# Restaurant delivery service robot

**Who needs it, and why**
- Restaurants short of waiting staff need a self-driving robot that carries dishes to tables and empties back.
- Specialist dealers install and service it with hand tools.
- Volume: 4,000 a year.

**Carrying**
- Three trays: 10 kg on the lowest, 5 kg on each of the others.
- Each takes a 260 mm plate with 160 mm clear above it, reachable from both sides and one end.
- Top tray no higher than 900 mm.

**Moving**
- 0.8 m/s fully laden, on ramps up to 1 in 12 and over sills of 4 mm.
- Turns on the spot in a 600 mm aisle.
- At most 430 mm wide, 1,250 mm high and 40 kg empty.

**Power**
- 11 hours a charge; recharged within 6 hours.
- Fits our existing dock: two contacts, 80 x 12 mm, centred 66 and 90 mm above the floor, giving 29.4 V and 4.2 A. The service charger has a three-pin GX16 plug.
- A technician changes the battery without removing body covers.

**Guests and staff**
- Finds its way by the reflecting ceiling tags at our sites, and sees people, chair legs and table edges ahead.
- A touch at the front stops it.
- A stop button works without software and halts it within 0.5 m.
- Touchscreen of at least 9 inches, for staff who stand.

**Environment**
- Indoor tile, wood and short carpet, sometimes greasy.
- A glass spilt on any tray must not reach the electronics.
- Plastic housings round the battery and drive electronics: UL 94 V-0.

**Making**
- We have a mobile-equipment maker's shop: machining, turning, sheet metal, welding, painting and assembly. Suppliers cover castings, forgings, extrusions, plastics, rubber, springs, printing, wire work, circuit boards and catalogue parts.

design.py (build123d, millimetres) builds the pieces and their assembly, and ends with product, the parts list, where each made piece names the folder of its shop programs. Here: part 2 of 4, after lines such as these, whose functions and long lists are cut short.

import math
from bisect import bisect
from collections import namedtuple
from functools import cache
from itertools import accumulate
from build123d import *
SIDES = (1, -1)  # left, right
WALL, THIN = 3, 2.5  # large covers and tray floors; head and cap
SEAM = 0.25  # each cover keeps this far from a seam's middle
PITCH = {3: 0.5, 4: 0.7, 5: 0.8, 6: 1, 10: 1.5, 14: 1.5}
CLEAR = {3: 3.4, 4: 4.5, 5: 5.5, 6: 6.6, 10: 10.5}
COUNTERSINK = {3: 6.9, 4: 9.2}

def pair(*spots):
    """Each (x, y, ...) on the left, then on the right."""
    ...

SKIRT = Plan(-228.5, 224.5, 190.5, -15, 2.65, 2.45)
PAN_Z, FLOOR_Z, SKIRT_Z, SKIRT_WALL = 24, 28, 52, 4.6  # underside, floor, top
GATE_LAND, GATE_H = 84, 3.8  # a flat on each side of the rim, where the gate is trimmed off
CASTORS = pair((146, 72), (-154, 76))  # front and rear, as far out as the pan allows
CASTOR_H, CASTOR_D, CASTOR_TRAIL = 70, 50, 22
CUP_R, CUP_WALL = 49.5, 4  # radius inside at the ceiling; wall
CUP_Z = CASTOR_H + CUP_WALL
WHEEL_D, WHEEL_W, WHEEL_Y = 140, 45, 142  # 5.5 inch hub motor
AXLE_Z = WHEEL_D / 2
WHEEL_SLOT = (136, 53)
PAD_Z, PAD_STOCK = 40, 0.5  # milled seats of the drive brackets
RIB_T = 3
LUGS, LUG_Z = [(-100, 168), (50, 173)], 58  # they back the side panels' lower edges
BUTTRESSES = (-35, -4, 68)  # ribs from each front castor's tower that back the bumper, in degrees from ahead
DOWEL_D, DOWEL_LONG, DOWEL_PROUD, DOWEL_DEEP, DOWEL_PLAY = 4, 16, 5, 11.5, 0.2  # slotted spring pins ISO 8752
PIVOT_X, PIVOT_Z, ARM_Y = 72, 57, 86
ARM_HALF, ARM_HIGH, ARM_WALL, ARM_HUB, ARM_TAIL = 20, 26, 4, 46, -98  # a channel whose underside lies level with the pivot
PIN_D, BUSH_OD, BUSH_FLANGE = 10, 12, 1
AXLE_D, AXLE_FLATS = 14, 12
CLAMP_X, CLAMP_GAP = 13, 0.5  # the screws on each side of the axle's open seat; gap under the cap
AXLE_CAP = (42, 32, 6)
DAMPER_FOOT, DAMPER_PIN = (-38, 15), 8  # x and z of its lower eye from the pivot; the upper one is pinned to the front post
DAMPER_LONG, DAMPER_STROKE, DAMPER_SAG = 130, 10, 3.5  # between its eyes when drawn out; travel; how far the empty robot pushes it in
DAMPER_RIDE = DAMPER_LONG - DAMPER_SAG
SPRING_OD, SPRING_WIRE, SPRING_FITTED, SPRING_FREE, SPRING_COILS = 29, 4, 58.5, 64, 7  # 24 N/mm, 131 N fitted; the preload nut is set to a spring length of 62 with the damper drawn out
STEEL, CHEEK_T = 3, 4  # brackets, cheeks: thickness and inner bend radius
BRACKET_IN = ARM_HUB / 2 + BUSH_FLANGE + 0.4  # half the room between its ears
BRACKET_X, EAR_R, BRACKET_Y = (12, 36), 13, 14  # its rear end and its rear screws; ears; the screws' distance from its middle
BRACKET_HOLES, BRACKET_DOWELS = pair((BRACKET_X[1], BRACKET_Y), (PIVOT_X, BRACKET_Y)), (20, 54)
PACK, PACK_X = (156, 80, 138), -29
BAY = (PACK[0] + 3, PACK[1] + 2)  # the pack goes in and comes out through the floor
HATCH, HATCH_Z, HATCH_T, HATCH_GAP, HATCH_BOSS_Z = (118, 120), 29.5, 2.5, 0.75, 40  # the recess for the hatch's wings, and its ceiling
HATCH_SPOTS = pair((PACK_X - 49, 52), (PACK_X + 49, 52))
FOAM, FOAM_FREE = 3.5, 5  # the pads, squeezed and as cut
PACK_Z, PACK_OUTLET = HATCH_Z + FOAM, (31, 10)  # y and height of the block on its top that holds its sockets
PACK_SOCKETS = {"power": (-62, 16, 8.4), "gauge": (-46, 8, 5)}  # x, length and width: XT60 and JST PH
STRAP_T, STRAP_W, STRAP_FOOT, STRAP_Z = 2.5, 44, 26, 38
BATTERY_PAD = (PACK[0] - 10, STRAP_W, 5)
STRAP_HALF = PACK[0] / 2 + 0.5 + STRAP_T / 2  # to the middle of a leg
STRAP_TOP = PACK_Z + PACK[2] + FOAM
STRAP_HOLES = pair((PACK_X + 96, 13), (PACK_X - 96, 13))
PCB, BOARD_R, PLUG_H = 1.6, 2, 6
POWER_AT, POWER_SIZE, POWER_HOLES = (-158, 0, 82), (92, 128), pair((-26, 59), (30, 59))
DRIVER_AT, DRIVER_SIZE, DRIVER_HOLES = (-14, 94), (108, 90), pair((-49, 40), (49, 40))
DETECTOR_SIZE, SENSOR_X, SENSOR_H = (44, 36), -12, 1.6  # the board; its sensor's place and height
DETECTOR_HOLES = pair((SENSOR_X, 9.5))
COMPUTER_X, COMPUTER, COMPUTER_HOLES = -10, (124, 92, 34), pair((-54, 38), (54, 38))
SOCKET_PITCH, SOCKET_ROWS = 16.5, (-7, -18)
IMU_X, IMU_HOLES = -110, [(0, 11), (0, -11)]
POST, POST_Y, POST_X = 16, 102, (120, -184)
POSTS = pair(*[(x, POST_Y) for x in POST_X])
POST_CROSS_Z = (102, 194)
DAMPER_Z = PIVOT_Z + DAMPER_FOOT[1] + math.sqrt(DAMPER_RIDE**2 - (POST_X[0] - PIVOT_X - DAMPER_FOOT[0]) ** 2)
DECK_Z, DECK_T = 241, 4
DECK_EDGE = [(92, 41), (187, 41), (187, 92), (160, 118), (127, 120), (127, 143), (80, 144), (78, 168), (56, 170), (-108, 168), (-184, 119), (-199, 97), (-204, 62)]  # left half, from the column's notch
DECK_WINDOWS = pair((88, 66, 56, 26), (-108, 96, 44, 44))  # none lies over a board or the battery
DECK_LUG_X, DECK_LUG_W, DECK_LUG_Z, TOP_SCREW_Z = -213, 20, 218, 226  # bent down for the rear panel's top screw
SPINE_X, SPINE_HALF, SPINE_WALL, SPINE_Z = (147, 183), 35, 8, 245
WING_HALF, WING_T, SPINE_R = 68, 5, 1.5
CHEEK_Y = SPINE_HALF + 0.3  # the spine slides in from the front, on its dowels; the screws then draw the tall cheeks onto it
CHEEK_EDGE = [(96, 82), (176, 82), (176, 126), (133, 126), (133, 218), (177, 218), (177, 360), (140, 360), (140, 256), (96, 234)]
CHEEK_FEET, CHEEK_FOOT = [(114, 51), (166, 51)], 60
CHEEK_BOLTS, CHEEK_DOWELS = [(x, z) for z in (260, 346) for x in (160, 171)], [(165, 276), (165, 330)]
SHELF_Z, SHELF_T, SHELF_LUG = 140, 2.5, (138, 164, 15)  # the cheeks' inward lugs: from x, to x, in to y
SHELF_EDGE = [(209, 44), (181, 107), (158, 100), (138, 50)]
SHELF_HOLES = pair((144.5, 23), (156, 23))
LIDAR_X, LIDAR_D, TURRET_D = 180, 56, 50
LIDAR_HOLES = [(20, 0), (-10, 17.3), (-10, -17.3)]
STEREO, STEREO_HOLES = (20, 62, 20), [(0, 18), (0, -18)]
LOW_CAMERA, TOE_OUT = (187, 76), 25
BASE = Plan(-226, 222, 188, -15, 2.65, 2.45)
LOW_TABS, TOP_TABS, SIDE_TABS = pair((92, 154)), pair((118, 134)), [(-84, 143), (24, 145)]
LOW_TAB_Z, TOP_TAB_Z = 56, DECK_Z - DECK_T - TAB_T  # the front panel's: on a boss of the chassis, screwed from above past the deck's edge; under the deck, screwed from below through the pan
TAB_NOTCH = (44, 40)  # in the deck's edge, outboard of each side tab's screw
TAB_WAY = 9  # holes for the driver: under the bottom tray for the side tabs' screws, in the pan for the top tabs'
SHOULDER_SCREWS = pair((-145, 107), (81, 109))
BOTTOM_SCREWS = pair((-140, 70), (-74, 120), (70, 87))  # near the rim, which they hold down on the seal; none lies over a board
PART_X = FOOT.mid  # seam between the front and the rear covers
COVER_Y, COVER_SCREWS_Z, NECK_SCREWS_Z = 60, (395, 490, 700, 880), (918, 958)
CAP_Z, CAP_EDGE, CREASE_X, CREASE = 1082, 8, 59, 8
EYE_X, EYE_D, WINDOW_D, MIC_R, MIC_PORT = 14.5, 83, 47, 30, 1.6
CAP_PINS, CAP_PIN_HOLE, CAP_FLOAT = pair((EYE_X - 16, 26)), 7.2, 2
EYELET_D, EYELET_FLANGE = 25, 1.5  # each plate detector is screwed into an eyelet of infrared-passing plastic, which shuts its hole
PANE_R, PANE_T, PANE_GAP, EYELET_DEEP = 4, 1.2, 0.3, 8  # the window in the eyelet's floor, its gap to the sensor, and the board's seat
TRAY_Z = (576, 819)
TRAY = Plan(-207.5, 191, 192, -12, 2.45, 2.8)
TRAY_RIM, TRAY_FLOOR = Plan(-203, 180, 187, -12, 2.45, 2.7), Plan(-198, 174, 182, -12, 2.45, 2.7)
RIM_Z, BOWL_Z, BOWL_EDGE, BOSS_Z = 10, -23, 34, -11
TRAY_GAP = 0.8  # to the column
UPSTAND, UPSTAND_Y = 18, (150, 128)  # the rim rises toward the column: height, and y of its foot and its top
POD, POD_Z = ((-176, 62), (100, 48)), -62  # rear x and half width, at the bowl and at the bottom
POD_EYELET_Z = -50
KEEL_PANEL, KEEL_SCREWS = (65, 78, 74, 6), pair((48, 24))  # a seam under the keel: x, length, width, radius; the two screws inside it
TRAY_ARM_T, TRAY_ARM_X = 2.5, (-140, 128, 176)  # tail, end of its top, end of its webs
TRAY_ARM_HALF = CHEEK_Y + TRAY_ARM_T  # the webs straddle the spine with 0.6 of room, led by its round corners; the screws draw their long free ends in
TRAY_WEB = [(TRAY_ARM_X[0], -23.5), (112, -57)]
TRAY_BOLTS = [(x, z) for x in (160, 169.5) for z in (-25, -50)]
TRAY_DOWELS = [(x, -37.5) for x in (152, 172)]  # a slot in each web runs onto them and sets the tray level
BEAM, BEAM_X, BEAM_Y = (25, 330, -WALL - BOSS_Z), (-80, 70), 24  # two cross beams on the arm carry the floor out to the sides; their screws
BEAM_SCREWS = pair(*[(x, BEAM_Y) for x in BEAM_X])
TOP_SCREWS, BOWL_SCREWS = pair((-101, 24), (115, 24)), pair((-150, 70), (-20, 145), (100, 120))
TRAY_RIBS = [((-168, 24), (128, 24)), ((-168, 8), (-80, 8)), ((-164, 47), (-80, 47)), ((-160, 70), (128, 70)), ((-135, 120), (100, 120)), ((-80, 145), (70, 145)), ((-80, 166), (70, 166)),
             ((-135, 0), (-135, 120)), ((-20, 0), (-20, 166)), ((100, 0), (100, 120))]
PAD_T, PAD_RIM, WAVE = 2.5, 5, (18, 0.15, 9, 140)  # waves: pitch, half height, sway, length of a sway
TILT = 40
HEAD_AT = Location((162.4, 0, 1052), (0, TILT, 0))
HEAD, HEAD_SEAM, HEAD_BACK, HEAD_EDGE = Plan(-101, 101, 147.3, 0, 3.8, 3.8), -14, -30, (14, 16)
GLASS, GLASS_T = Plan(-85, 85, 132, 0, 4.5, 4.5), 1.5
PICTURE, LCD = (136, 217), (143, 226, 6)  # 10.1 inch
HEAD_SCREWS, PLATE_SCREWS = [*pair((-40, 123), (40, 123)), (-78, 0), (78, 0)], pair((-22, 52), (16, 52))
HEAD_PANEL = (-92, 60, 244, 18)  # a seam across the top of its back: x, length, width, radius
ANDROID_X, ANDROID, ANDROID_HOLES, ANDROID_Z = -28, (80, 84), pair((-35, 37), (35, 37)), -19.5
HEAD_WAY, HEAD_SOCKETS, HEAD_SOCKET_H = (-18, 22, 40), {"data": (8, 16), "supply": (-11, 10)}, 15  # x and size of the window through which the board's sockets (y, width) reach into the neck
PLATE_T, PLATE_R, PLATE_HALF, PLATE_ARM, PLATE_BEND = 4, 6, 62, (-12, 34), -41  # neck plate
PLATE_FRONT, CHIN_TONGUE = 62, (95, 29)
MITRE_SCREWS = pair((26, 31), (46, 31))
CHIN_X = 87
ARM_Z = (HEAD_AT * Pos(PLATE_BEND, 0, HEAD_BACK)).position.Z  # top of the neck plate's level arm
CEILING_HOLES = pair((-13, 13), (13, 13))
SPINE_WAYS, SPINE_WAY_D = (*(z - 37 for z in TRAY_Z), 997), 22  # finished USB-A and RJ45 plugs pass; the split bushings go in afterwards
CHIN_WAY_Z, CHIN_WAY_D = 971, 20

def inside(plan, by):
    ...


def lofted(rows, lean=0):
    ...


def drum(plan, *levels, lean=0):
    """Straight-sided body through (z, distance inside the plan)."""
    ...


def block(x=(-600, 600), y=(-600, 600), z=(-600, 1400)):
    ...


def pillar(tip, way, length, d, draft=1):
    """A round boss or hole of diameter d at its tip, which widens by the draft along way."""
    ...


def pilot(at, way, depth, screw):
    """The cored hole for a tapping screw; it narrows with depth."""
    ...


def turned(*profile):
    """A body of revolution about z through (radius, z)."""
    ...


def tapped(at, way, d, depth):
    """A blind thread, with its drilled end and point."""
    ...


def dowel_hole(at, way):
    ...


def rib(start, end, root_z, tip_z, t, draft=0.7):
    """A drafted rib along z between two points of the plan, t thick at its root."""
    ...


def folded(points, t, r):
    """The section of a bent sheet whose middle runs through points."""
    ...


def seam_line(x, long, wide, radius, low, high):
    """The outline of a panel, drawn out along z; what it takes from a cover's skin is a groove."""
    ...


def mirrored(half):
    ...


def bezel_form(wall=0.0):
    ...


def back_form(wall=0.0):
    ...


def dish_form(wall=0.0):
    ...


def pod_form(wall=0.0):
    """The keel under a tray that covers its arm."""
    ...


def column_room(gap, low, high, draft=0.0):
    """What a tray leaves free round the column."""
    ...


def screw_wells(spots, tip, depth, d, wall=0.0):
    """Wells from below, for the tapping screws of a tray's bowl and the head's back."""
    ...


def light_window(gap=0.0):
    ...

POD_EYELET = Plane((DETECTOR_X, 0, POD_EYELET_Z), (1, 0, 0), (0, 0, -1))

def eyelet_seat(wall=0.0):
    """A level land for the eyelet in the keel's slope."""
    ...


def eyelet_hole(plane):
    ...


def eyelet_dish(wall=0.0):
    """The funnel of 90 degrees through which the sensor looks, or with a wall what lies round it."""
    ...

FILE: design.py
def make_detector_eyelet():
    shank, posts = EYELET_D / 2 - 0.12, [(x - SENSOR_X, y, -EYELET_DEEP) for x, y in DETECTOR_HOLES]
    with BuildPart() as eyelet:
        with BuildSketch(Plane.XZ):
            Polygon((0, EYELET_FLANGE), (shank + 1.7, EYELET_FLANGE), (shank + 2.2, 0), (shank, 0), (shank, -2.6), (shank - 0.4, -3), (shank - 1.2, -3), (shank - 1.4, -0.8), (0, -0.8), align=None)
        revolve(axis=Axis.Z)
        add(eyelet_dish(PANE_T) & block(z=(-EYELET_DEEP, 0)))
        add([pillar(at, (0, 0, 1), EYELET_DEEP, 4.8) for at in posts])
        add([eyelet_dish(), *(pilot(at, (0, 0, 1), 5.5, 2.2) for at in posts)], mode=Mode.SUBTRACT)
    return eyelet.part


# Upper trays


def tray_well(wall=0.0):
    """The hollow of a tray's top, or with a wall what lies round it."""
    return lofted([(-wall, *inside(TRAY_FLOOR, -wall * 0.6)), (RIM_Z + 0.5 - wall, *inside(TRAY_RIM, -wall * 0.6))])


def tray_upstand(notch):
    top = RIM_Z + UPSTAND
    with BuildPart() as wall:
        add(drum(TRAY_RIM, (RIM_Z - 1, -0.7 - WALL), (top + 1, -0.3 - WALL)))
        add(drum(TRAY_RIM, (RIM_Z - 2, -0.5), (top + 2, -0.9)) - notch, mode=Mode.SUBTRACT)
        with BuildSketch(Plane.YZ):
            Polygon(*((y, z) for z, y in mirrored([(RIM_Z - 1, UPSTAND_Y[0]), (top, UPSTAND_Y[1])])), align=None)
        extrude(amount=TRAY.front, dir=(1, 0, 0), mode=Mode.INTERSECT)
    return wall.part


def make_tray_top():
    high = RIM_Z + UPSTAND + 3
    notch = column_room(TRAY_GAP + WALL - 0.2, -1, high, 0.8)
    ribs = Part() + [rib(*((x, side * y) for x, y in ends), 0.2 - WALL, BOSS_Z, 1.8) for ends in TRAY_RIBS for side in SIDES]
    with BuildPart() as top:
        add(drum(TRAY, (RIM_Z - WALL, 0), (RIM_Z - 1, 0.1), (RIM_Z, 1)))
        add(tray_well(WALL))
        add(tray_well() - notch, mode=Mode.SUBTRACT)
        add(tray_upstand(notch))
        add(ribs - [rib((x, -TRAY.half), (x, TRAY.half), BOSS_Z - 1, 0, BEAM[0] + 1.2) for x in BEAM_X])  # the ribs end on each side of a beam
        add([pillar((x, y, BOSS_Z), (0, 0, 1), -BOSS_Z - 1, 7) for x, y in TOP_SCREWS + BOWL_SCREWS + KEEL_SCREWS])
        add([pilot((x, y, BOSS_Z), (0, 0, 1), -BOSS_Z - 2, 3.5) for x, y in TOP_SCREWS + BOWL_SCREWS + KEEL_SCREWS], mode=Mode.SUBTRACT)
        add([column_room(TRAY_GAP, BOSS_Z, RIM_Z - 0.1, 0.5), column_room(TRAY_GAP + 0.3, RIM_Z - 0.1, high, -0.3)], mode=Mode.SUBTRACT)
    return top.part


def keel_wells(wall=0.0):
    """They reach up to the arm; their screws go through it into the tray's top."""
    return screw_wells(KEEL_SCREWS, BOSS_Z - TRAY_ARM_T, BOSS_Z - POD_Z, 11.5, wall)


def make_tray_bowl():
    with BuildPart() as bowl:
        add([dish_form(), pod_form(), eyelet_seat()])
        add([dish_form(THIN), pod_form(THIN), eyelet_seat(THIN)], mode=Mode.SUBTRACT)
        add(block(z=(-100, RIM_Z - WALL)), mode=Mode.INTERSECT)
        add([column_room(TRAY_GAP, -100, 20), block((PART_X + 20, 600))], mode=Mode.SUBTRACT)
        add(screw_wells(BOWL_SCREWS, BOSS_Z, BOSS_Z - BOWL_Z - 1, 11.5))
        add([*screw_wells(BOWL_SCREWS, BOSS_Z, 12, 11.5, 2), *(pillar((x, y, BOSS_Z), (0, 0, -1), 4, 3.9, 0) for x, y in BOWL_SCREWS)], mode=Mode.SUBTRACT)
        add([well & (pod_form(THIN / 2) + block(z=(BOWL_Z, 0))) for well in keel_wells()])
        add([*keel_wells(2), *(pillar((x, y, BOSS_Z), (0, 0, -1), 7, 3.9, 0) for x, y in KEEL_SCREWS)], mode=Mode.SUBTRACT)
        add([light_window(), eyelet_hole(POD_EYELET), seam_line(*KEEL_PANEL, POD_Z - 1, POD_EYELET_Z + 5) - pod_form(0.5)], mode=Mode.SUBTRACT)
    return bowl.part


def make_diffuser():
    with BuildPart() as diffuser:
        add(dish_form())
        add(light_window(0.15), mode=Mode.INTERSECT)
        add(dish_form(THIN), mode=Mode.SUBTRACT)
    return diffuser.part


def pad_form(by, low, high):
    return drum(TRAY_FLOOR, (low, by), (high, by)) - column_room(TRAY_GAP + WALL + 0.6 + by, low - 1, high + 1)


def make_tray_pad():
    pitch, high, sway, length = WAVE
    sections = []
    for y in range(-192, 193, 24):
        shift = sway * math.sin(2 * math.pi * y / length)
        crest = [(shift + k * pitch / 4, y, PAD_T + high * math.sin(k * math.pi / 2)) for k in range(-48, 43)]
        corners = [crest[-1], (crest[-1][0], y, 9), (crest[0][0], y, 9), crest[0]]
        sections.append(Wire([Edge.make_spline([Vector(p) for p in crest], parameters=list(range(len(crest)))), *(Edge.make_line(a, b) for a, b in zip(corners, corners[1:]))]))
    with BuildPart() as pad:
        add(pad_form(0.7, 0, PAD_T + 0.8))
        add(Solid.make_loft(sections) & pad_form(0.7 + PAD_RIM, 1, 5), mode=Mode.SUBTRACT)  # a wavy grip inside the rim
    return pad.part


# Head


def make_head_bezel():
    with BuildPart() as bezel:
        add(bezel_form())
        add(bezel_form(THIN), mode=Mode.SUBTRACT)
        add(block(z=(HEAD_SEAM + SEAM, 10)), mode=Mode.INTERSECT)
        add(drum(GLASS, (-GLASS_T - THIN, -1.5), (-GLASS_T, -2.5)))  # ledge under the glass
        add([pillar((x, y, HEAD_SEAM), (0, 0, 1), -HEAD_SEAM - 3, 6) for x, y in HEAD_SCREWS])
        add([pilot((x, y, HEAD_SEAM), (0, 0, 1), 10, 2.9) for x, y in HEAD_SCREWS], mode=Mode.SUBTRACT)
        add(drum(GLASS, (-GLASS_T, -0.45), (1, -0.55)), mode=Mode.SUBTRACT)
        with BuildSketch():
            RectangleRounded(LCD[0] + 1, LCD[1] + 1, 4)
        extrude(amount=-LCD[2], mode=Mode.SUBTRACT)
    return bezel.part


def make_head_back():
    boards = [(ANDROID_X + x, y) for x, y in ANDROID_HOLES]
    with BuildPart() as back:
        add(back_form())
        add(back_form(THIN), mode=Mode.SUBTRACT)
        add(block(z=(-50, HEAD_SEAM - SEAM)), mode=Mode.INTERSECT)
        add([well & back_form(THIN / 2) for well in screw_wells(HEAD_SCREWS, HEAD_SEAM, 20, 10.2)])
        add([pillar((x, y, HEAD_BACK + 12), (0, 0, -1), 10.5, 7) for x, y in PLATE_SCREWS])
        add([pillar((x, y, ANDROID_Z), (0, 0, -1), ANDROID_Z - HEAD_BACK - 1, 5.6) for x, y in boards])
        add([*screw_wells(HEAD_SCREWS, HEAD_SEAM, 20, 10.2, 2), *(pillar((x, y, HEAD_SEAM), (0, 0, -1), 4, CLEAR[3], 0) for x, y in HEAD_SCREWS)], mode=Mode.SUBTRACT)
        add([pilot((x, y, HEAD_BACK), (0, 0, 1), 10.2, 3.5) for x, y in PLATE_SCREWS], mode=Mode.SUBTRACT)
        add([pilot((x, y, ANDROID_Z), (0, 0, -1), 8.6, 2.9) for x, y in boards], mode=Mode.SUBTRACT)
        with BuildSketch(Plane((HEAD_WAY[0], 0, HEAD_BACK))):
            RectangleRounded(*HEAD_WAY[1:], 3)
        extrude(amount=THIN + 1, mode=Mode.SUBTRACT)
        add(seam_line(*HEAD_PANEL, HEAD_BACK - 1, HEAD_BACK + 8) - back_form(0.5), mode=Mode.SUBTRACT)
    return back.part


# Chassis and suspension

BRACKET_SPOTS, DOWEL_SPOTS = pair(*[(x, ARM_Y + y) for x, y in BRACKET_HOLES]), pair(*[(x, ARM_Y) for x in BRACKET_DOWELS])
POWER_SPOTS = [(POWER_AT[0] + x, y) for x, y in POWER_HOLES]
# x, y, top, thread and its depth; the hatch's are tapped through
CHASSIS_THREADS = [*((*at, PAD_Z, 6, 10.5) for at in BRACKET_SPOTS), *((*at, STRAP_Z, 5, 9.2) for at in STRAP_HOLES), *((*at, HATCH_BOSS_Z, 5, 12.2) for at in HATCH_SPOTS), *((*at, CUP_Z, 6, 10.5) for at in pair(*CHEEK_FEET)),
                   *((*at, LOW_TAB_Z, 4, 9) for at in LOW_TABS), *((*at, POWER_AT[2], 3, 7.2) for at in POWER_SPOTS)]
BAY_RIB = BAY[1] / 2 + 2.5
CHASSIS_RIBS = [((-118, BAY_RIB), (102, BAY_RIB), 46), *(((x, BAY_RIB), (x, ARM_Y + BRACKET_Y), 37) for x in (-60, BRACKET_X[1], PIVOT_X)), ((-106, ARM_Y - BRACKET_Y), (94, ARM_Y - BRACKET_Y), 36),
                ((-110, ARM_Y + BRACKET_Y), (101, ARM_Y + BRACKET_Y), 36), ((-219, 0), (PACK_X - 96, 0), 35), ((PACK_X + 96, 0), (216, 0), 35), ((PACK_X - 96, 0), (PACK_X - 96, 36), 34),
                ((PACK_X + 96, 0), (PACK_X + 96, 22), 34), ((-83, ARM_Y + BRACKET_Y), (-83, 177), 44), ((78, ARM_Y + BRACKET_Y), (78, 172), 38)]


def pan_form(wall=0.0):
    return drum(SKIRT, (PAN_Z + wall * 0.87, 5 + wall * 0.5), (PAN_Z + 4 + wall * 0.5, 1 + wall), (SKIRT_Z + wall, wall * 0.96))


def castor_cup(x, y, wall=0.0):
    """The room in which a castor swivels, or with a wall the tower round it."""
    r, top, foot = CUP_R + wall, CASTOR_H + wall, PAN_Z + wall * 0.9 - 0.5
    with BuildPart() as cup:
        with BuildSketch(Plane.XZ) as section:
            Polygon((0, top), (r, top), (r + 1.7, foot + 2.5), (r + 4, foot), (0, foot), align=None)
            fillet(section.vertices().group_by(Axis.Y)[-1].sort_by(Axis.X)[-1], 1.5 + wall)
        revolve(axis=Axis.Z)
    return Pos(x, y) * cup.part


def wheel_slots():
    with BuildPart() as slots:
        with BuildSketch(Plane.XY.offset(PAN_Z)):
            with Locations([(0, side * WHEEL_Y) for side in SIDES]):
                RectangleRounded(*WHEEL_SLOT, 6)
        extrude(amount=6, taper=-4)
    return slots.part


def battery_bay():
    with BuildPart() as bay:
        with BuildSketch(Plane((PACK_X, 0, PAN_Z))):
            RectangleRounded(*BAY, 6)
        extrude(amount=HATCH_Z + 4 - PAN_Z, taper=-2)
    return bay.part


def hatch_recess(wall=0.0):
    """The recess in the pan's underside, or with a wall the land over it."""
    with BuildPart() as recess:
        with BuildSketch(Plane((PACK_X, 0, HATCH_Z + wall))):
            RectangleRounded(HATCH[0] + 1.6 * wall, HATCH[1] + 1.6 * wall, 8 + 0.8 * wall)
        extrude(amount=HATCH_Z + 0.5 + wall / 2 - PAN_Z, dir=(0, 0, -1), taper=-3)
    return recess.part


def cast_boss(x, y, root, tip, d, stock=0.0):
    """A boss with draft, a flared root and stock to mill off; it hangs if its tip lies lower."""
    way, r = math.copysign(1, tip - root), d / 2
    flank = r + abs(tip - root) / 25
    return Pos(x, y) * turned((0, tip + stock), (r - 0.5 - stock, tip + stock), (r, tip - 0.5 * way), (flank, root + 1.5 * way), (flank + 2, root - 0.5 * way), (0, root - 0.5 * way))


def panel_lugs():
    behind = drum(BASE, (SKIRT_Z - 1, WALL + 0.3), (LUG_Z + 1, WALL + 1.3)) + (pan_form(2) & block(z=(0, SKIRT_Z)))
    return [rib((x, y), (x, math.copysign(SKIRT.half, y)), FLOOR_Z - 0.5, LUG_Z, RIB_T + 1.4, 2) & behind for x, y in pair(*LUGS)]


def buttresses():
    """They stand close behind the front panel and lead a knock on the bumper into the castors' towers."""
    behind = drum(BASE, (SKIRT_Z - 1, WALL + 0.2), (CUP_Z + 1, WALL + 0.8)) + (pan_form(2) & block(z=(0, SKIRT_Z)))
    x, y = CASTORS[0]
    spokes = [[(x + reach * math.cos(math.radians(a)), y + reach * math.sin(math.radians(a))) for reach in (CUP_R - 2, CUP_R + 45)] for a in BUTTRESSES]
    return [rib(*((u, side * v) for u, v in ends), FLOOR_Z - 0.5, CUP_Z - 1, RIB_T + 2, 1.4) & behind for ends in spokes for side in SIDES]


def cheek_bosses():
    return [cast_boss(x, y, CASTOR_H, CUP_Z - 16, 10.5) for x, y in pair(*CHEEK_FEET)]


def cast_holes(grow=0.0):
    holes = ((CASTORS, CASTOR_H, CLEAR[10]), (POSTS, CASTOR_H, CLEAR[6]), (TOP_TABS, PAN_Z, TAB_WAY))
    return [pillar((x, y, z), (0, 0, 1), CUP_WALL + 1, d + grow, 3) for spots, z, d in holes for x, y in spots]


def lead_holes(grow=0.0):
    """Cored in the thick bosses, a little under the drill."""
    leads = [(x, y, top, max(d - PITCH[d] - 1.2, 2.5), depth + PITCH[d] if d == 6 else 8) for x, y, top, d, depth in CHASSIS_THREADS if d > 3]
    return [pillar((x, y, top - depth), (0, 0, 1), depth + 1, d + grow, 2) for x, y, top, d, depth in leads + [(*at, PAD_Z, DOWEL_D - 1.2, 8) for at in DOWEL_SPOTS]]


@cache
def chassis_casting(stock=0.0):
    with BuildPart() as pan:
        add(pan_form())
        add([block((SKIRT.mid - GATE_LAND / 2, SKIRT.mid + GATE_LAND / 2), (side * (SKIRT.half - 6), side * SKIRT.half), (SKIRT_Z - GATE_H, SKIRT_Z)) for side in SIDES])
        add(pan_form(SKIRT_WALL), mode=Mode.SUBTRACT)
        add(panel_lugs() + buttresses())
        add([hatch_recess(FLOOR_Z - PAN_Z), *(castor_cup(*at, CUP_WALL) for at in CASTORS)])
        ribs = [((a[0], side * a[1]), (b[0], side * b[1]), top) for a, b, top in CHASSIS_RIBS for side in (SIDES if b[1] else (1,))]
        add([rib(start, end, FLOOR_Z - 0.5, top, RIB_T + 0.6, 2.5) for start, end, top in ribs])
        add([rib(start, end, FLOOR_Z - 0.5, FLOOR_Z + 1.3, RIB_T + 3.6, 45) for start, end, _ in ribs])  # their flared feet
        add([rib((x - 5, y), (x + 5, y), CUP_Z - 0.5, CUP_Z + 3, RIB_T + 0.6, 3) for x, y in pair(*[(x, POST_Y - POST / 2 - 2) for x in POST_X])])  # fences that keep the posts from turning
        bosses = ((BRACKET_SPOTS, FLOOR_Z, PAD_Z, 11, stock), (DOWEL_SPOTS, FLOOR_Z, PAD_Z, 9, stock), (STRAP_HOLES, FLOOR_Z, STRAP_Z, 10), (HATCH_SPOTS, HATCH_Z + 4, HATCH_BOSS_Z, 10), (LOW_TABS, FLOOR_Z, LOW_TAB_Z, 8.5), (POWER_SPOTS, CUP_Z, POWER_AT[2], 7))
        add([cast_boss(*at, *sizes) for spots, *sizes in bosses for at in spots])
        add([wheel_slots(), hatch_recess(), *(castor_cup(*at) for at in CASTORS)], mode=Mode.SUBTRACT)
        add(cheek_bosses())
        add([battery_bay(), *cast_holes(), *lead_holes()], mode=Mode.SUBTRACT)
    return pan.part


def make_chassis():
    with BuildPart() as chassis:
        add(chassis_casting())
        add([tapped((x, y, top), (0, 0, -1), d, depth) for x, y, top, d, depth in CHASSIS_THREADS], mode=Mode.SUBTRACT)
        add([dowel_hole((x, y, PAD_Z), (0, 0, -1)) for x, y in DOWEL_SPOTS], mode=Mode.SUBTRACT)
    return chassis.part


def hatch_blank():
    with BuildSketch() as hatch:
        for long, wide in (BAY, HATCH):
            Rectangle(long - 2 * HATCH_GAP, wide - 2 * HATCH_GAP)
        fillet([v for v in hatch.vertices() if abs(v.X) > HATCH[0] / 2 or abs(v.Y) > BAY[1] / 2], 8)
        fillet([v for v in hatch.vertices() if abs(v.X) < HATCH[0] / 2 and abs(v.Y) < BAY[1] / 2], 1.5)
        with Locations([(x - PACK_X, y) for x, y in HATCH_SPOTS]):
            Circle(CLEAR[5] / 2, mode=Mode.SUBTRACT)
    return hatch.sketch


def make_battery_hatch():
    with BuildPart() as hatch:
        extrude(hatch_blank(), HATCH_T, dir=(0, 0, 1))
    return hatch.part


# The swing arm's sizes from its pivot: the axle's lower flat, the clamp's screws and the top of their bosses
SADDLE_Z, CLAMP_SPOTS = AXLE_Z - AXLE_FLATS / 2 - PIVOT_Z, [(side * CLAMP_X - PIVOT_X, 0) for side in SIDES]
CLAMP_Z = SADDLE_Z + AXLE_FLATS - CLAMP_GAP
ARM_SIDE = [(0, 9), (-27, ARM_HIGH), (-45, ARM_HIGH), (-50, CLAMP_Z), (ARM_TAIL, CLAMP_Z)]  # the walls' upper edge
ARM_RIBS = [((-7, 11), (-26, 0)), ((-7, -11), (-26, 0)), ((-26, 16), (-26, -16))]  # against the twist from the overhung wheel
ARM_KEELS = [((ARM_TAIL + 8, y), (-54, y)) for y in (-17, -9, 9, 17)]  # they bridge the axle's open seat


def arm_plan(wall=0.0):
    with BuildSketch() as plan:
        with Locations((ARM_TAIL / 2, 0)):
            Rectangle(-ARM_TAIL - 2 * wall, 2 * (ARM_HALF - wall))
        fillet(plan.vertices().group_by(Axis.X)[0], 7 - wall)
    return plan.sketch


def pivot_core(side):
    return pillar((0, 0, 0), (0, side, 0), ARM_HUB / 2 + 1, BUSH_OD - 2.6, 2.2)


def arm_casting():
    """About the pivot, which runs along y; the same piece serves both sides."""
    with BuildPart() as arm:
        extrude(arm_plan(), ARM_HIGH, dir=(0, 0, 1), taper=1.2)
        extrude(Pos(0, 0, ARM_WALL) * arm_plan(ARM_WALL), ARM_HIGH, dir=(0, 0, 1), taper=-2.5, mode=Mode.SUBTRACT)
        with BuildSketch(Plane.XZ):
            Polygon((0, 0), *ARM_SIDE, (ARM_TAIL, 0), align=None)
        extrude(amount=ARM_HUB, both=True, mode=Mode.INTERSECT)
        add([rib(*ends, ARM_WALL - 0.5, 12, RIB_T + 0.6, 2.5) for ends in ARM_RIBS])
        add([rib(*ends, 0.5, -6, RIB_T + 0.4, 2.5) for ends in ARM_KEELS])
        add(Solid.make_cylinder(BUSH_OD / 2 + ARM_WALL, ARM_HUB, Plane.XZ.offset(-ARM_HUB / 2)))
        with BuildSketch():  # the saddle, open above, so that the motor goes in with its leads and plugs on
            with Locations((-PIVOT_X, 0)):
                RectangleRounded(AXLE_D + 2 * ARM_WALL, 2 * ARM_HALF - 2, 1.5)
        extrude(amount=CLAMP_Z, taper=1.5)
        add([pillar((x, y, CLAMP_Z), (0, 0, -1), CLAMP_Z - 1, 11.5, 1.5) for x, y in CLAMP_SPOTS])
        with BuildSketch(Plane((-PIVOT_X, 0, SADDLE_Z))):
            Rectangle(AXLE_D - 0.3, 3 * ARM_HALF)
        extrude(amount=AXLE_D, taper=-2, mode=Mode.SUBTRACT)
        add([*(pillar((x, y, 0), (0, 0, 1), CLAMP_Z + 1, CLEAR[5], 2) for x, y in CLAMP_SPOTS), *(pivot_core(side) for side in SIDES)], mode=Mode.SUBTRACT)
    return arm.part

def make_swing_arm():
    with BuildPart() as arm:
        add(arm_casting())
        with Locations([Location((0, side * ARM_HUB / 2, 0), (-90 * side, 0, 0)) for side in SIDES]):
            CounterSinkHole(BUSH_OD / 2, BUSH_OD / 2 + 0.5, ARM_HUB, 90)  # 12 H7
        with Locations(Location((DAMPER_FOOT[0], 0, DAMPER_FOOT[1]), (90, 0, 0))):
            Hole(DAMPER_PIN / 2)  # 8 H7
    return arm.part


def axle_cap_blank():
    with BuildSketch() as cap:
        RectangleRounded(*AXLE_CAP[:2], 4)
    return cap.sketch


def make_axle_cap():
    """Two screws draw it down onto the axle's upper flat."""
    with BuildPart() as cap:
        extrude(axle_cap_blank(), AXLE_CAP[2], dir=(0, 0, 1))
        with Locations((CLAMP_X, 0), (-CLAMP_X, 0)):
            Hole(2.5)  # M5
    return cap.part


def make_drive_bracket():
    leg, top = BRACKET_IN + STEEL / 2, PIVOT_Z - PAD_Z + EAR_R
    with BuildPart() as bracket:
        with BuildSketch(Plane.YZ.offset(PIVOT_X)):
            add(folded([(-leg, top), (-leg, STEEL / 2), (leg, STEEL / 2), (leg, top)], STEEL, STEEL))
        extrude(amount=EAR_R, both=True)
        with BuildSketch(Plane.XZ):  # round ears with the pivot's hole
            with Locations((PIVOT_X, top - EAR_R)):
                Circle(EAR_R)
                Rectangle(2 * EAR_R, top, align=(Align.CENTER, Align.MAX))
                Circle(PIN_D / 2, mode=Mode.SUBTRACT)
        extrude(amount=2 * leg, both=True, mode=Mode.INTERSECT)
        add(extrude(bracket_base(), STEEL, dir=(0, 0, 1), mode=Mode.PRIVATE))
        with Locations([(x, y, STEEL) for x, y in BRACKET_HOLES if x == PIVOT_X]):
            Hole(CLEAR[6] / 2, STEEL)
    return bracket.part


def bracket_base():
    """Two of its screws sit between the ears, so that the pivot's load goes straight into the chassis; two dowels aim it."""
    half, ear = BRACKET_IN - STEEL, PIVOT_X - EAR_R
    with BuildSketch() as base:
        Polygon(*mirrored([(BRACKET_X[0], 8), (BRACKET_X[1] - 6, half + 1), (ear - 9, half + 1), (ear - 4, half - 2), (ear, half - 2), (ear, half), (PIVOT_X + EAR_R, half)]), align=None)
        fillet(base.vertices().group_by(Axis.X)[0], 5)
        with Locations(BRACKET_HOLES):
            Circle(CLEAR[6] / 2, mode=Mode.SUBTRACT)
        with Locations([(x, 0) for x in BRACKET_DOWELS]):
            Circle((DOWEL_D + DOWEL_PLAY) / 2, mode=Mode.SUBTRACT)
    return base.sketch


PIN_GRIP = 2 * (BRACKET_IN + STEEL) + 0.5
PIN_CHAMFER, PIN_CENTRE = 0.8, 2
PIN_SHANK, PIN_HEAD, PIN_END, CLIP_GROOVE = PIN_D - 0.04, (15, 3), 3.5, (8, 1.05)  # groove for an E-clip DIN 6799 8


def make_pivot_pin():
    r, end = PIN_SHANK / 2, -PIN_GRIP - PIN_END
    with BuildPart() as pin:
        with BuildSketch(Plane.XZ):
            Polygon((0, PIN_HEAD[1]), (PIN_HEAD[0] / 2, PIN_HEAD[1]), (PIN_HEAD[0] / 2, 0), (r, 0), (r, end + PIN_CHAMFER), (r - PIN_CHAMFER, end), (PIN_CENTRE * math.tan(math.pi / 6), end), (0, end + PIN_CENTRE), align=None)
            with Locations((CLIP_GROOVE[0] / 2, -PIN_GRIP)):
                Rectangle(3, CLIP_GROOVE[1], align=(Align.MIN, Align.MAX), mode=Mode.SUBTRACT)
        revolve(axis=Axis.Z)
    return pin.part


def make_spring():
    with BuildPart() as spring:
        with BuildSketch():
            Circle(SPRING_OD / 2)
            Circle(SPRING_OD / 2 - SPRING_WIRE, mode=Mode.SUBTRACT)
        extrude(amount=SPRING_FITTED)
    return spring.part


# Frame

STRAP_PATH = [(side * reach, z) for side, way in ((-1, 1), (1, -1)) for reach, z in ((STRAP_HALF + STRAP_FOOT, STRAP_Z + STRAP_T / 2), (STRAP_HALF, STRAP_Z + STRAP_T / 2), (STRAP_HALF, STRAP_TOP + STRAP_T / 2))[::way]]


def make_battery_strap():
    with BuildPart() as strap:
        with BuildSketch(Plane.XZ):
            add(folded(STRAP_PATH, STRAP_T, STRAP_T))
        extrude(amount=STRAP_W / 2, both=True)
        with Locations([(x - PACK_X, y, STRAP_Z + STRAP_T) for x, y in STRAP_HOLES]):
            Hole(CLEAR[5] / 2, STRAP_T)
    return strap.part


def make_battery_pad():
    with BuildPart() as pad:
        with BuildSketch():
            RectangleRounded(*BATTERY_PAD)
        extrude(amount=FOAM_FREE)
    return pad.part


POST_LONG, POST_THREAD = DECK_Z - DECK_T - CUP_Z, 15


def make_post():
    with BuildPart() as post:
        with BuildSketch():
            Rectangle(POST, POST)
        extrude(amount=POST_LONG)
        add([tapped((0, 0, 0), (0, 0, 1), 6, POST_THREAD), tapped((0, 0, POST_LONG), (0, 0, -1), 6, POST_THREAD)], mode=Mode.SUBTRACT)
        with Locations([Location((0, 0, z - CUP_Z), (0, 90, 0)) for z in POST_CROSS_Z]):
            Hole(4 / 2)  # M4, for the rear panel and the fascia
        with Locations(Location((0, 0, DAMPER_Z - CUP_Z), (90, 0, 0))):
            Hole(DAMPER_PIN / 2)  # 8 H7, for the damper
    return post.part


DECK_THREADS = TOP_TABS + pair(*SIDE_TABS) + SHOULDER_SCREWS + BOTTOM_SCREWS
DRIVER_SPOTS = pair(*[(DRIVER_AT[0] + x, DRIVER_AT[1] + y) for x, y in DRIVER_HOLES])
COMPUTER_SPOTS, IMU_SPOTS = [(COMPUTER_X + x, y) for x, y in COMPUTER_HOLES], [(IMU_X + x, y) for x, y in IMU_HOLES]
CLINCH_HOLE = 4.2  # M3 clinch standoff


def deck_blank():
    with BuildSketch() as deck:
        Polygon(*mirrored(DECK_EDGE), align=None)
        fillet(deck.vertices(), 8)
        for x, y, long, wide in DECK_WINDOWS:
            with Locations((x, y)):
                RectangleRounded(long, wide, 8, mode=Mode.SUBTRACT)
        with Locations(pair(*[(x - 3, y + 7 + TAB_NOTCH[1] / 2) for x, y in SIDE_TABS])):
            RectangleRounded(*TAB_NOTCH, 8, mode=Mode.SUBTRACT)
        for spots, d in ((POSTS, CLEAR[6]), (COMPUTER_SPOTS, CLEAR[4]), (IMU_SPOTS, CLEAR[3])):
            with Locations(spots):
                Circle(d / 2, mode=Mode.SUBTRACT)
    return deck.sketch


def make_deck():
    low, middle = DECK_Z - DECK_T, DECK_LUG_X + DECK_T / 2
    with BuildPart() as deck:
        extrude(deck_blank(), DECK_T, dir=(0, 0, 1))
        with BuildSketch(Plane.XZ):
            add(folded([(DECK_EDGE[-1][0] + 1, DECK_T / 2), (middle, DECK_T / 2), (middle, DECK_LUG_Z - low)], DECK_T, DECK_T))
        extrude(amount=DECK_LUG_W / 2, both=True)
        with Locations(Location((DECK_LUG_X, 0, TOP_SCREW_Z - low), (0, -90, 0))):
            Hole(4 / 2, DECK_T)  # M4
        with Locations(DECK_THREADS):
            Hole(4 / 2)  # M4
        with Locations(DRIVER_SPOTS):
            Hole(CLINCH_HOLE / 2)
    return deck.part


def dowel_slot(x, z, mouth):
    """It opens forward with a lead-in, and its round end stops on the dowel at x."""
    half = (DOWEL_D + DOWEL_PLAY) / 2
    with BuildSketch(mode=Mode.PRIVATE) as slot:
        with Locations((x + DOWEL_PLAY / 2, z)):
            Circle(half)
        Polygon(*((u, z + v) for u, v in mirrored([(x + DOWEL_PLAY / 2, half), (mouth - 1.5, half), (mouth + 0.5, half + 2)])), align=None)
    return slot.sketch


def cheek_web():
    """In x and z; foot and lug are bent from it."""
    with BuildSketch() as web:
        Polygon(*CHEEK_EDGE, align=None)
        fillet([v for v in web.vertices() if v.Y > CHEEK_EDGE[2][1] + 1], 5)
        with Locations((SHELF_LUG[0], CHEEK_EDGE[2][1])):
            Rectangle(SHELF_LUG[1] - SHELF_LUG[0], SHELF_Z - 2 * CHEEK_T - CHEEK_EDGE[2][1], align=(Align.MIN, Align.MIN))
        with Locations(CHEEK_BOLTS):
            Circle(CLEAR[5] / 2, mode=Mode.SUBTRACT)
        add([dowel_slot(*at, CHEEK_EDGE[5][0]) for at in CHEEK_DOWELS], mode=Mode.SUBTRACT)
    return web.sketch


def make_left_cheek():
    middle = CHEEK_Y + CHEEK_T / 2
    with BuildPart() as cheek:
        with BuildSketch(Plane.XZ.offset(-CHEEK_Y)):
            add(cheek_web())
        extrude(amount=CHEEK_T, dir=(0, 1, 0))
        with BuildSketch(Plane.YZ.offset(CHEEK_EDGE[0][0])):  # foot, outward
            add(folded([(middle, CUP_Z + 14), (middle, CUP_Z + CHEEK_T / 2), (CHEEK_FOOT, CUP_Z + CHEEK_T / 2)], CHEEK_T, CHEEK_T))
        extrude(amount=CHEEK_EDGE[1][0] - CHEEK_EDGE[0][0], dir=(1, 0, 0))
        with BuildSketch(Plane.YZ.offset(SHELF_LUG[0])):  # lug for the shelf, inward
            add(folded([(middle, SHELF_Z - 14), (middle, SHELF_Z - CHEEK_T / 2), (SHELF_LUG[2], SHELF_Z - CHEEK_T / 2)], CHEEK_T, CHEEK_T))
        extrude(amount=SHELF_LUG[1] - SHELF_LUG[0], dir=(1, 0, 0))
        with Locations([(x, y, CUP_Z + CHEEK_T) for x, y in CHEEK_FEET]):
            Hole(CLEAR[6] / 2, CHEEK_T)
        with Locations([(x, y, SHELF_Z) for x, y in SHELF_HOLES if y > 0]):
            Hole(4 / 2, CHEEK_T)  # M4
    return cheek.part


def make_right_cheek():
    with BuildPart() as cheek:
        add(mirror(make_left_cheek(), Plane.XZ, mode=Mode.PRIVATE))
    return cheek.part


LOW_CAMERAS = [Location((LOW_CAMERA[0], side * LOW_CAMERA[1], SHELF_Z + SHELF_T), (0, 0, side * TOE_OUT)) for side in SIDES]
SENSOR_SPOTS = [(LIDAR_X + x, y) for x, y in LIDAR_HOLES] + [tuple((at * Pos(*hole)).position)[:2] for at in LOW_CAMERAS for hole in STEREO_HOLES]


def shelf_blank():
    with BuildSketch() as shelf:
        Polygon(*mirrored(SHELF_EDGE), align=None)
        fillet(shelf.vertices(), 4)
        with Locations(SHELF_HOLES):
            Circle(CLEAR[4] / 2, mode=Mode.SUBTRACT)
        with Locations(SENSOR_SPOTS):
            Circle(CLEAR[3] / 2, mode=Mode.SUBTRACT)
    return shelf.sketch


def make_sensor_shelf():
    with BuildPart() as shelf:
        extrude(shelf_blank(), SHELF_T, dir=(0, 0, 1))
    return shelf.part


SPINE_EDGE = mirrored([(SPINE_X[1], WING_HALF), (SPINE_X[1] - WING_T, WING_HALF), (SPINE_X[1] - WING_T, SPINE_HALF), (SPINE_X[0], SPINE_HALF)])
SPINE_HOLLOW = mirrored([(x, SPINE_HALF - SPINE_WALL) for x in (SPINE_X[1] - WING_T, SPINE_X[0] + SPINE_WALL)])


def spine_section():
    with BuildSketch() as section:
        Polygon(*SPINE_EDGE, align=None)
        Polygon(*SPINE_HOLLOW, align=None, mode=Mode.SUBTRACT)
        fillet(section.vertices(), SPINE_R)
    return section.sketch


MITRE = HEAD_AT * Pos(0, 0, HEAD_BACK - PLATE_T)
OUT_OF_SCREEN = (math.sin(math.radians(TILT)), 0, math.cos(math.radians(TILT)))
MITRE_THREAD = 9.2
SPINE_BOLTS = CHEEK_BOLTS + [(x, tray + z) for tray in TRAY_Z for x, z in TRAY_BOLTS]
SPINE_DOWELS = CHEEK_DOWELS + [(x, tray + z) for tray in TRAY_Z for x, z in TRAY_DOWELS]
# Through the spine's walls: where, which way, diameter, depth, tapped or not
SPINE_HOLES = [*(((x, side * SPINE_HALF, z), (0, -side, 0), 5, SPINE_WALL, True) for x, z in SPINE_BOLTS for side in SIDES),
               *(((SPINE_X[0], 0, z), (1, 0, 0), SPINE_WAY_D, SPINE_WALL, False) for z in SPINE_WAYS),
               *(((SPINE_X[1], side * COVER_Y, z), (-1, 0, 0), CLEAR[4], WING_T, False) for z in (*COVER_SCREWS_Z, *NECK_SCREWS_Z) for side in SIDES),
               ((SPINE_X[1], 0, CHIN_WAY_Z), (-1, 0, 0), CHIN_WAY_D, WING_T, False)]


def make_spine():
    with BuildPart() as spine:
        with BuildSketch(Plane.XY.offset(SPINE_Z)):
            add(spine_section())
        extrude(amount=CAP_Z - SPINE_Z, dir=(0, 0, 1))
        split(bisect_by=Plane(MITRE), keep=Keep.BOTTOM)
        add([pillar(at, way, depth + 1, d, 0) for at, way, d, depth, _ in SPINE_HOLES], mode=Mode.SUBTRACT)
        add([dowel_hole((x, side * SPINE_HALF, z), (0, -side, 0)) for x, z in SPINE_DOWELS for side in SIDES], mode=Mode.SUBTRACT)
        add([MITRE * tapped((x, y, 0), (0, 0, -1), 4, MITRE_THREAD) for x, y in MITRE_SCREWS], mode=Mode.SUBTRACT)
    return spine.part


TRAY_ARM_HOLES = ((TOP_SCREWS + KEEL_SCREWS, CLEAR[4]), (BEAM_SCREWS, CLEAR[5]))


def tray_web():
    """One side of a tray's arm below its bend, in x and z; its front end is bolted to the spine's flank."""
    (tail, top_end, end), top, low = TRAY_ARM_X, BOSS_Z - 2 * TRAY_ARM_T, TRAY_WEB[1][1]
    return [(tail, top), *TRAY_WEB, (end, low), (end, top - 2), (top_end, top - 2), (top_end, top)]


def make_tray_arm():
    t = TRAY_ARM_T
    middle, top = TRAY_ARM_HALF - t / 2, BOSS_Z - t / 2
    with BuildPart() as arm:
        with BuildSketch(Plane.YZ.offset(TRAY_ARM_X[0])):
            add(folded([(-middle, top - 8), (-middle, top), (middle, top), (middle, top - 8)], t, t))
        extrude(amount=TRAY_ARM_X[1] - TRAY_ARM_X[0], dir=(1, 0, 0))
        for side in SIDES:
            with BuildSketch(Plane.XZ.offset(-side * middle)):
                Polygon(*tray_web(), align=None)
                with Locations(TRAY_BOLTS):
                    Circle(CLEAR[5] / 2, mode=Mode.SUBTRACT)
                add(dowel_slot(*TRAY_DOWELS[0], TRAY_ARM_X[2]), mode=Mode.SUBTRACT)
            extrude(amount=t / 2, both=True)
        for spots, d in TRAY_ARM_HOLES:
            with Locations([(x, y, BOSS_Z) for x, y in spots]):
                Hole(d / 2, t)
    return arm.part


def make_tray_beam():
    with BuildPart() as beam:
        with BuildSketch():
            Rectangle(*BEAM[:2])
        extrude(amount=BEAM[2])
        with Locations(pair((0, BEAM_Y))):
            Hole(5 / 2)  # M5
    return beam.part


PLATE_KNEE = (PLATE_R + PLATE_T) * math.tan(math.radians(TILT / 2))  # from the sharp corner to each end of the bend
ARM_AT = Pos(0, 0, ARM_Z)
ARM_END = (HEAD_AT * Pos(PLATE_BEND, 0, HEAD_BACK)).position.X - PLATE_KNEE
CEILING_SPOTS = [(EYE_X + x, y) for x, y in CEILING_HOLES]
CHIN_SPOTS = [(CHIN_X + x, y) for x, y in STEREO_HOLES]


def plate_slope():
    """The part of the neck plate that lies between spine and head, in the head's x and y."""
    start = PLATE_BEND + PLATE_KNEE
    with BuildSketch() as slope:
        Polygon(*mirrored([(CHIN_TONGUE[0], CHIN_TONGUE[1]), (PLATE_FRONT, CHIN_TONGUE[1]), (PLATE_FRONT - 6, 42), (26, PLATE_HALF), (start + 9, PLATE_HALF), (start + 9, PLATE_ARM[1]), (start, PLATE_ARM[1])]), align=None)
        fillet([v for v in slope.vertices() if v.X > start + 1], 3)
        with Locations((HEAD_WAY[0], 0)):
            RectangleRounded(*HEAD_WAY[1:], 3, mode=Mode.SUBTRACT)
        with Locations(PLATE_SCREWS):
            Circle(CLEAR[4] / 2, mode=Mode.SUBTRACT)
    return slope.sketch


def plate_arm():
    """The level part that carries the ceiling camera and centres the cap, in the robot's x and y."""
    with BuildSketch() as arm:
        Polygon(*mirrored([(ARM_END, PLATE_ARM[1]), (PLATE_ARM[0], PLATE_ARM[1])]), align=None)
        fillet(arm.vertices().group_by(Axis.X)[0], 6)
        with Locations(CAP_PINS):
            Circle(CAP_PIN_HOLE / 2, mode=Mode.SUBTRACT)
        with Locations(CEILING_SPOTS):
            Circle(CLEAR[3] / 2, mode=Mode.SUBTRACT)
    return arm.sketch


def make_neck_plate():
    with BuildPart() as plate:
        add(MITRE * extrude(plate_slope(), PLATE_T, dir=(0, 0, 1), mode=Mode.PRIVATE))
        add(ARM_AT * extrude(plate_arm(), PLATE_T, dir=(0, 0, -1), mode=Mode.PRIVATE))
        with BuildSketch(Plane.YZ.offset(ARM_END)):
            with Locations((0, ARM_Z - PLATE_T / 2)):
                Rectangle(2 * PLATE_ARM[1], PLATE_T)
        revolve(axis=Axis((ARM_END, 0, ARM_Z - PLATE_T - PLATE_R), (0, 1, 0)), revolution_arc=TILT)
        with Locations([MITRE * Pos(x, y, PLATE_T) for x, y in MITRE_SCREWS]):
            CounterSinkHole(CLEAR[4] / 2, COUNTERSINK[4] / 2, PLATE_T, 90)
        with Locations([MITRE * Pos(x, y, PLATE_T) for x, y in CHIN_SPOTS]):
            CounterSinkHole(CLEAR[3] / 2, COUNTERSINK[3] / 2, PLATE_T, 90)
    return plate.part


# Circuit boards, bare


def bare_board(size, holes, d=3.2):
    with BuildPart() as board:
        with BuildSketch():
            RectangleRounded(*size, BOARD_R)
            with Locations(holes):
                Circle(d / 2, mode=Mode.SUBTRACT)
        extrude(amount=PCB)
    return board.part


def make_power_board():
    return bare_board(POWER_SIZE, POWER_HOLES)


def make_driver_board():
    return bare_board(DRIVER_SIZE, DRIVER_HOLES)


def make_detector_board():
    return bare_board(DETECTOR_SIZE, DETECTOR_HOLES, 2.7)


# Bought parts. Hub motor: about its axle, outboard up, z = 0 in the middle of the tyre

MOTOR_SHOULDER = ARM_Y + ARM_HALF - WHEEL_Y
MOTOR_END = MOTOR_SHOULDER - 2 * ARM_HALF - 2
RIM_R, STATOR_R, STACK = 56, 47, 25
BEARING, BEARING_Z = (20, 42, 12), (-20, 7)  # 6004-2RS


def ring(bore, outside, low, high):
    with BuildPart() as part:
        with BuildSketch(Plane.XY.offset(low)):
            Circle(outside / 2)
            if bore:
                Circle(bore / 2, mode=Mode.SUBTRACT)
        extrude(amount=high - low)
    return part.part


def spun(*profile):
    with BuildPart() as part:
        with BuildSketch(Plane.XZ):
            Polygon(*profile, align=None)
        revolve(axis=Axis.Z)
    return part.part


def make_motor_axle():
    r, seat, low, high = AXLE_D / 2, BEARING[0] / 2, BEARING_Z[0] + BEARING[2], BEARING_Z[1]
    with BuildPart() as axle:
        add(spun((3.6, MOTOR_END), (r - 1, MOTOR_END), (r, MOTOR_END + 1), (r, MOTOR_SHOULDER), (seat, MOTOR_SHOULDER), (seat, low), (13, low), (13, -2), (28, -2), (28, -8), (31, -8),
                 (31, 8), (28, 8), (28, 2), (13, 2), (13, high), (seat, high), (seat, high + BEARING[2]), (0, high + BEARING[2]), (0, 0), (3.6, 0)))
        add([block(y=(side * AXLE_FLATS / 2, side * 12), z=(MOTOR_END, MOTOR_SHOULDER)) for side in SIDES], mode=Mode.SUBTRACT)
    return axle.part


def make_motor_stator():
    with BuildPart() as stator:
        with BuildSketch():
            Circle(STATOR_R)
            Circle(31, mode=Mode.SUBTRACT)
            with PolarLocations(STATOR_R - 5, 18):
                Rectangle(11, 4, mode=Mode.SUBTRACT)
        extrude(amount=STACK / 2, both=True)
    return stator.part


def make_motor_windings():
    with BuildPart() as coils:
        with BuildSketch(Plane.XY.offset(-STACK / 2 - 4)):
            with PolarLocations(STATOR_R - 6, 18, start_angle=10):
                RectangleRounded(8, 12.4, 1.5)
        extrude(amount=STACK + 8)
        add(ring(0, 2 * STATOR_R, -STACK / 2, STACK / 2), mode=Mode.SUBTRACT)
        with BuildSketch():
            with PolarLocations(STATOR_R - 6, 18):
                Rectangle(7, 3.8)
        extrude(amount=STACK / 2 + 2, both=True)
    return coils.part


def make_motor_magnets():
    with BuildPart() as magnets:
        with BuildSketch():
            Circle(STATOR_R + 5.5)
            Circle(STATOR_R + 0.5, mode=Mode.SUBTRACT)
            with PolarLocations(STATOR_R + 1, 20):  # ten pole pairs on a steel ring
                Rectangle(4, 1.2, mode=Mode.SUBTRACT)
        extrude(amount=STACK / 2 + 1, both=True)
    return magnets.part


def make_motor_shell():
    seat, half = BEARING[1] / 2, WHEEL_W / 2
    with BuildPart() as shell:
        add(spun((0, half), (24, half), (28, half - 2), (RIM_R, half - 2), (RIM_R, 5.5 - half), (STATOR_R + 5.5, 5.5 - half), (STATOR_R + 5.5, 17.5), (seat + 3, 17.5), (seat + 3, 7), (seat, 7), (seat, 19), (16, 19), (16, 20), (0, 20)))
        with BuildSketch(Plane.XY.offset(half - 3)):
            with PolarLocations(41, 8):
                SlotOverall(18, 9)
        extrude(amount=2, mode=Mode.SUBTRACT)
    return shell.part


def make_motor_cover():
    seat, half = BEARING[1] / 2, WHEEL_W / 2
    with BuildPart() as cover:
        add(spun((14, -half), (24, -half), (28, 2.5 - half), (RIM_R, 2.5 - half), (RIM_R, 5.5 - half), (seat + 3, 5.5 - half), (seat + 3, -8), (seat, -8), (seat, -20), (16, -20), (14, -21)))
        with BuildSketch(Plane.XY.offset(2.5 - half)):  # screw heads
            with PolarLocations(RIM_R - 4, 6):
                Circle(2.8)
        extrude(amount=-2)
    return cover.part


def make_tyre():
    r, half = WHEEL_D / 2, WHEEL_W / 2
    with BuildPart() as tyre:
        with BuildSketch(Plane.XZ) as section:
            Polygon((RIM_R, 2 - half), (RIM_R + 3, -half), (r, -half), (r, half), (RIM_R + 3, half), (RIM_R, half - 2), align=None)
            fillet(section.vertices().group_by(Axis.X)[-1], 6)
            with Locations([(r, z) for z in (-11, -4, 4, 11)]):
                Rectangle(4, 2, mode=Mode.SUBTRACT)
        revolve(axis=Axis.Z)
    return tyre.part


def make_bearing_inner():
    return ring(BEARING[0], 27, 0, BEARING[2])


def make_bearing_outer():
    return ring(27.06, BEARING[1], 0, BEARING[2])


def make_encoder_reader():
    return ring(26, 54, 2, 4.5)


def make_encoder_ring():
    return ring(BEARING[1] + 6, 54, 5.2, 9)


def make_bush():
    return spun((PIN_D / 2, BUSH_FLANGE), (9, BUSH_FLANGE), (9, 0), (BUSH_OD / 2, 0), (BUSH_OD / 2, -8.2), (BUSH_OD / 2 - 0.45, -9), (PIN_D / 2, -9))


def make_clip(groove, outside, t):
    jaw = 0.4 * groove
    with BuildPart() as clip:
        with BuildSketch():
            Circle(outside / 2)
            Circle(groove / 2, mode=Mode.SUBTRACT)
            Polygon(*mirrored([(0, jaw), (0.375 * groove, jaw), (outside / 2 + 1, 1.4 * jaw)]), align=None, mode=Mode.SUBTRACT)
        extrude(amount=t)
    return clip.part


# Damper: about its upper eye, with z up its axis and the pins along y

DAMPER_D, DAMPER_BORE, DAMPER_ROD, SEAT_D, SEAT_T = 20, 15, 8, 30, 4
SPRING_Z, PISTON_Z, BARREL_Z, BARREL_THREAD = -98, (-66, -58), (-80, -22), 26  # the rod's spring seat; piston; barrel, and the length of its thread
SPRING_TOP = SPRING_Z + SPRING_FITTED  # the preload nut's face
SLEEVES = (2 * (POST_Y - POST / 2 - ARM_Y) - 0.2, 2 * (ARM_HALF - ARM_WALL))  # the length of the upper and the lower eye's bush
DAMPER_GRIPS, DAMPER_CLIP = (POST + SLEEVES[0] + 0.4, 2 * ARM_HALF), (6, 12, 0.7)  # from each pin's head to its groove; E-clip DIN 6799 6


def damper_end(body, z, sleeve):
    with BuildPart() as end:
        add(body)
        with Locations(Location((0, 0, z), (90, 0, 0))):
            Cylinder(DAMPER_PIN, 10)
            Cylinder(DAMPER_PIN / 2 + 2, sleeve)
            Hole(DAMPER_PIN / 2 + 0.01)
    return end.part


def make_damper_body():
    r, bore, rod, (low, high) = DAMPER_D / 2, DAMPER_BORE / 2, DAMPER_ROD / 2 + 0.03, BARREL_Z
    floor, ceiling = PISTON_Z[0] - DAMPER_SAG, PISTON_Z[1] + DAMPER_STROKE - DAMPER_SAG
    return damper_end(spun((0, -5), (4.5, -5), (4.5, high + 5), (r, high), (r, low + 1), (r - 1, low), (rod, low), (rod, floor), (bore, floor), (bore, ceiling), (0, ceiling)), 0, SLEEVES[0])


def make_damper_rod():
    r, piston, seat, eye, (low, high) = DAMPER_ROD / 2, DAMPER_BORE / 2 - 0.03, SEAT_D / 2, 5 - DAMPER_RIDE, PISTON_Z
    spigot = SPRING_OD / 2 - SPRING_WIRE - 0.3
    return damper_end(spun((0, high), (piston, high), (piston, low), (r, low), (r, SPRING_Z + 3), (spigot, SPRING_Z + 3), (spigot, SPRING_Z), (seat, SPRING_Z), (seat, SPRING_Z - 2), (4.5, SPRING_Z - SEAT_T - 2), (4.5, eye), (0, eye)), -DAMPER_RIDE, SLEEVES[1])


def make_preload_nut():
    with BuildPart() as nut:
        add(ring(DAMPER_D, SEAT_D, SPRING_TOP, SPRING_TOP + SEAT_T))
        with Locations((0, 0, SPRING_TOP + SEAT_T)), PolarLocations(SEAT_D / 2, 4, start_angle=45):  # for a hook spanner
            Box(4, 4, SEAT_T, mode=Mode.SUBTRACT)
    return nut.part


def make_damper_pin(grip):
    r, groove, end = DAMPER_PIN / 2 - 0.02, DAMPER_CLIP[0] / 2, -grip - 3
    lip = -grip - DAMPER_CLIP[2] - 0.05
    return spun((0, 2), (6, 2), (6, 0), (r, 0), (r, -grip), (groove, -grip), (groove, lip), (r, lip), (r, end + 0.8), (r - 0.8, end), (0, end))


def swing(push):
    """The arm's angle, tail up, at which the damper is pushed in so much further."""
    crank, frame = math.hypot(*DAMPER_FOOT), math.hypot(POST_X[0] - PIVOT_X, DAMPER_Z - PIVOT_Z)
    rest, now = (math.acos((crank**2 + frame**2 - long**2) / (2 * crank * frame)) for long in (DAMPER_RIDE, DAMPER_RIDE - push))
    return round(math.degrees(rest - now), 2)


def make_battery():
    with BuildPart() as pack:
        with BuildSketch():
            RectangleRounded(*PACK[:2], 6)
        extrude(amount=PACK[2])
        chamfer(pack.edges().group_by(Axis.Z)[-1], 2)
        y, high = PACK_OUTLET
        add(block((PACK_SOCKETS["power"][0] - 10, PACK_SOCKETS["gauge"][0] + 6), (y - 6, y + 6), (PACK[2], PACK[2] + high)))
        for x, long, wide in PACK_SOCKETS.values():
            with Locations((x, y, PACK[2] + high)):
                Box(long, wide, 2 * PLUG_H, mode=Mode.SUBTRACT)
    return pack.part


def make_computer():
    """Its top, which lies against the deck, at z = 0."""
    long, wide, high = COMPUTER
    with BuildPart() as case:
        with BuildSketch():
            RectangleRounded(long, wide, 4)
        extrude(amount=-high)
        with BuildSketch(Plane.XY.offset(-high)):  # fins
            with GridLocations(0, 6, 1, 14):
                Rectangle(long, 3.5)
        extrude(amount=8, mode=Mode.SUBTRACT)
        with Locations([(side * long / 2, k * SOCKET_PITCH, z) for side in SIDES for k in range(-2, 3) for z in SOCKET_ROWS]):  # sockets
            Box(4, 13, 8, mode=Mode.SUBTRACT)
        with Locations(COMPUTER_HOLES):
            Hole(4 / 2, 8)
    return case.part


def make_inertial_unit():
    with BuildPart() as unit:
        with BuildSketch():
            RectangleRounded(22, 30, 3)
        extrude(amount=-10)
        with Locations(IMU_HOLES):
            Hole(3 / 2, 7)
    return unit.part


def make_lidar_base():
    with BuildPart() as base:
        add(spun((0, 0), (LIDAR_D / 2, 0), (LIDAR_D / 2, 31), (LIDAR_D / 2 - 2, 33), (0, 33)))
        with Locations([Location((x, y, 0), (180, 0, 0)) for x, y in LIDAR_HOLES]):
            Hole(3 / 2, 7)
    return base.part


def make_lidar_turret():
    return spun((0, 33), (TURRET_D / 2, 33), (TURRET_D / 2, 41), (TURRET_D / 2 - 2.5, 60), (TURRET_D / 2 - 5, 62), (0, 62))


STEREO_EYES = [(-20, 9), (0, 6), (20, 9)]  # y, diameter


def make_stereo_camera():
    """It looks along +x and stands on z = 0."""
    deep, wide, high = STEREO
    with BuildPart() as camera:
        with BuildSketch(Plane.YZ):
            with Locations((0, high / 2)):
                RectangleRounded(wide, high, 7)
        extrude(amount=deep / 2, both=True)
        with BuildSketch(Plane.YZ.offset(deep / 2)):
            with Locations((0, high / 2)):
                SlotOverall(wide - 6, high - 6)
        extrude(amount=-1.5, mode=Mode.SUBTRACT)
        with Locations([Location((x, y, 0), (180, 0, 0)) for x, y in STEREO_HOLES]):
            Hole(3 / 2, 7)
    return camera.part


def make_stereo_glass():
    deep, wide, high = STEREO
    with BuildPart() as glass:
        with BuildSketch(Plane((deep / 2 - 1.5, 0, high / 2), (0, 1, 0), (1, 0, 0))):
            SlotOverall(wide - 6, high - 6)
        extrude(amount=1.3)
        with BuildSketch(Plane((deep / 2 - 0.8, 0, high / 2), (0, 1, 0), (1, 0, 0))):
            for y, d in STEREO_EYES:
                with Locations((y, 0)):
                    Circle(d / 2)
        extrude(amount=1, mode=Mode.SUBTRACT)
    return glass.part


def make_ceiling_camera():
    with BuildPart() as camera:
        with BuildSketch():
            RectangleRounded(34, 34, 3)
        extrude(amount=12)
        add(spun((0, 12), (8, 12), (8, 25), (11, 27), (11, 31), (6, 31), (0, 32)))
        with Locations([Location((x, y, 0), (180, 0, 0)) for x, y in CEILING_HOLES]):
            Hole(3 / 2, 8)
    return camera.part
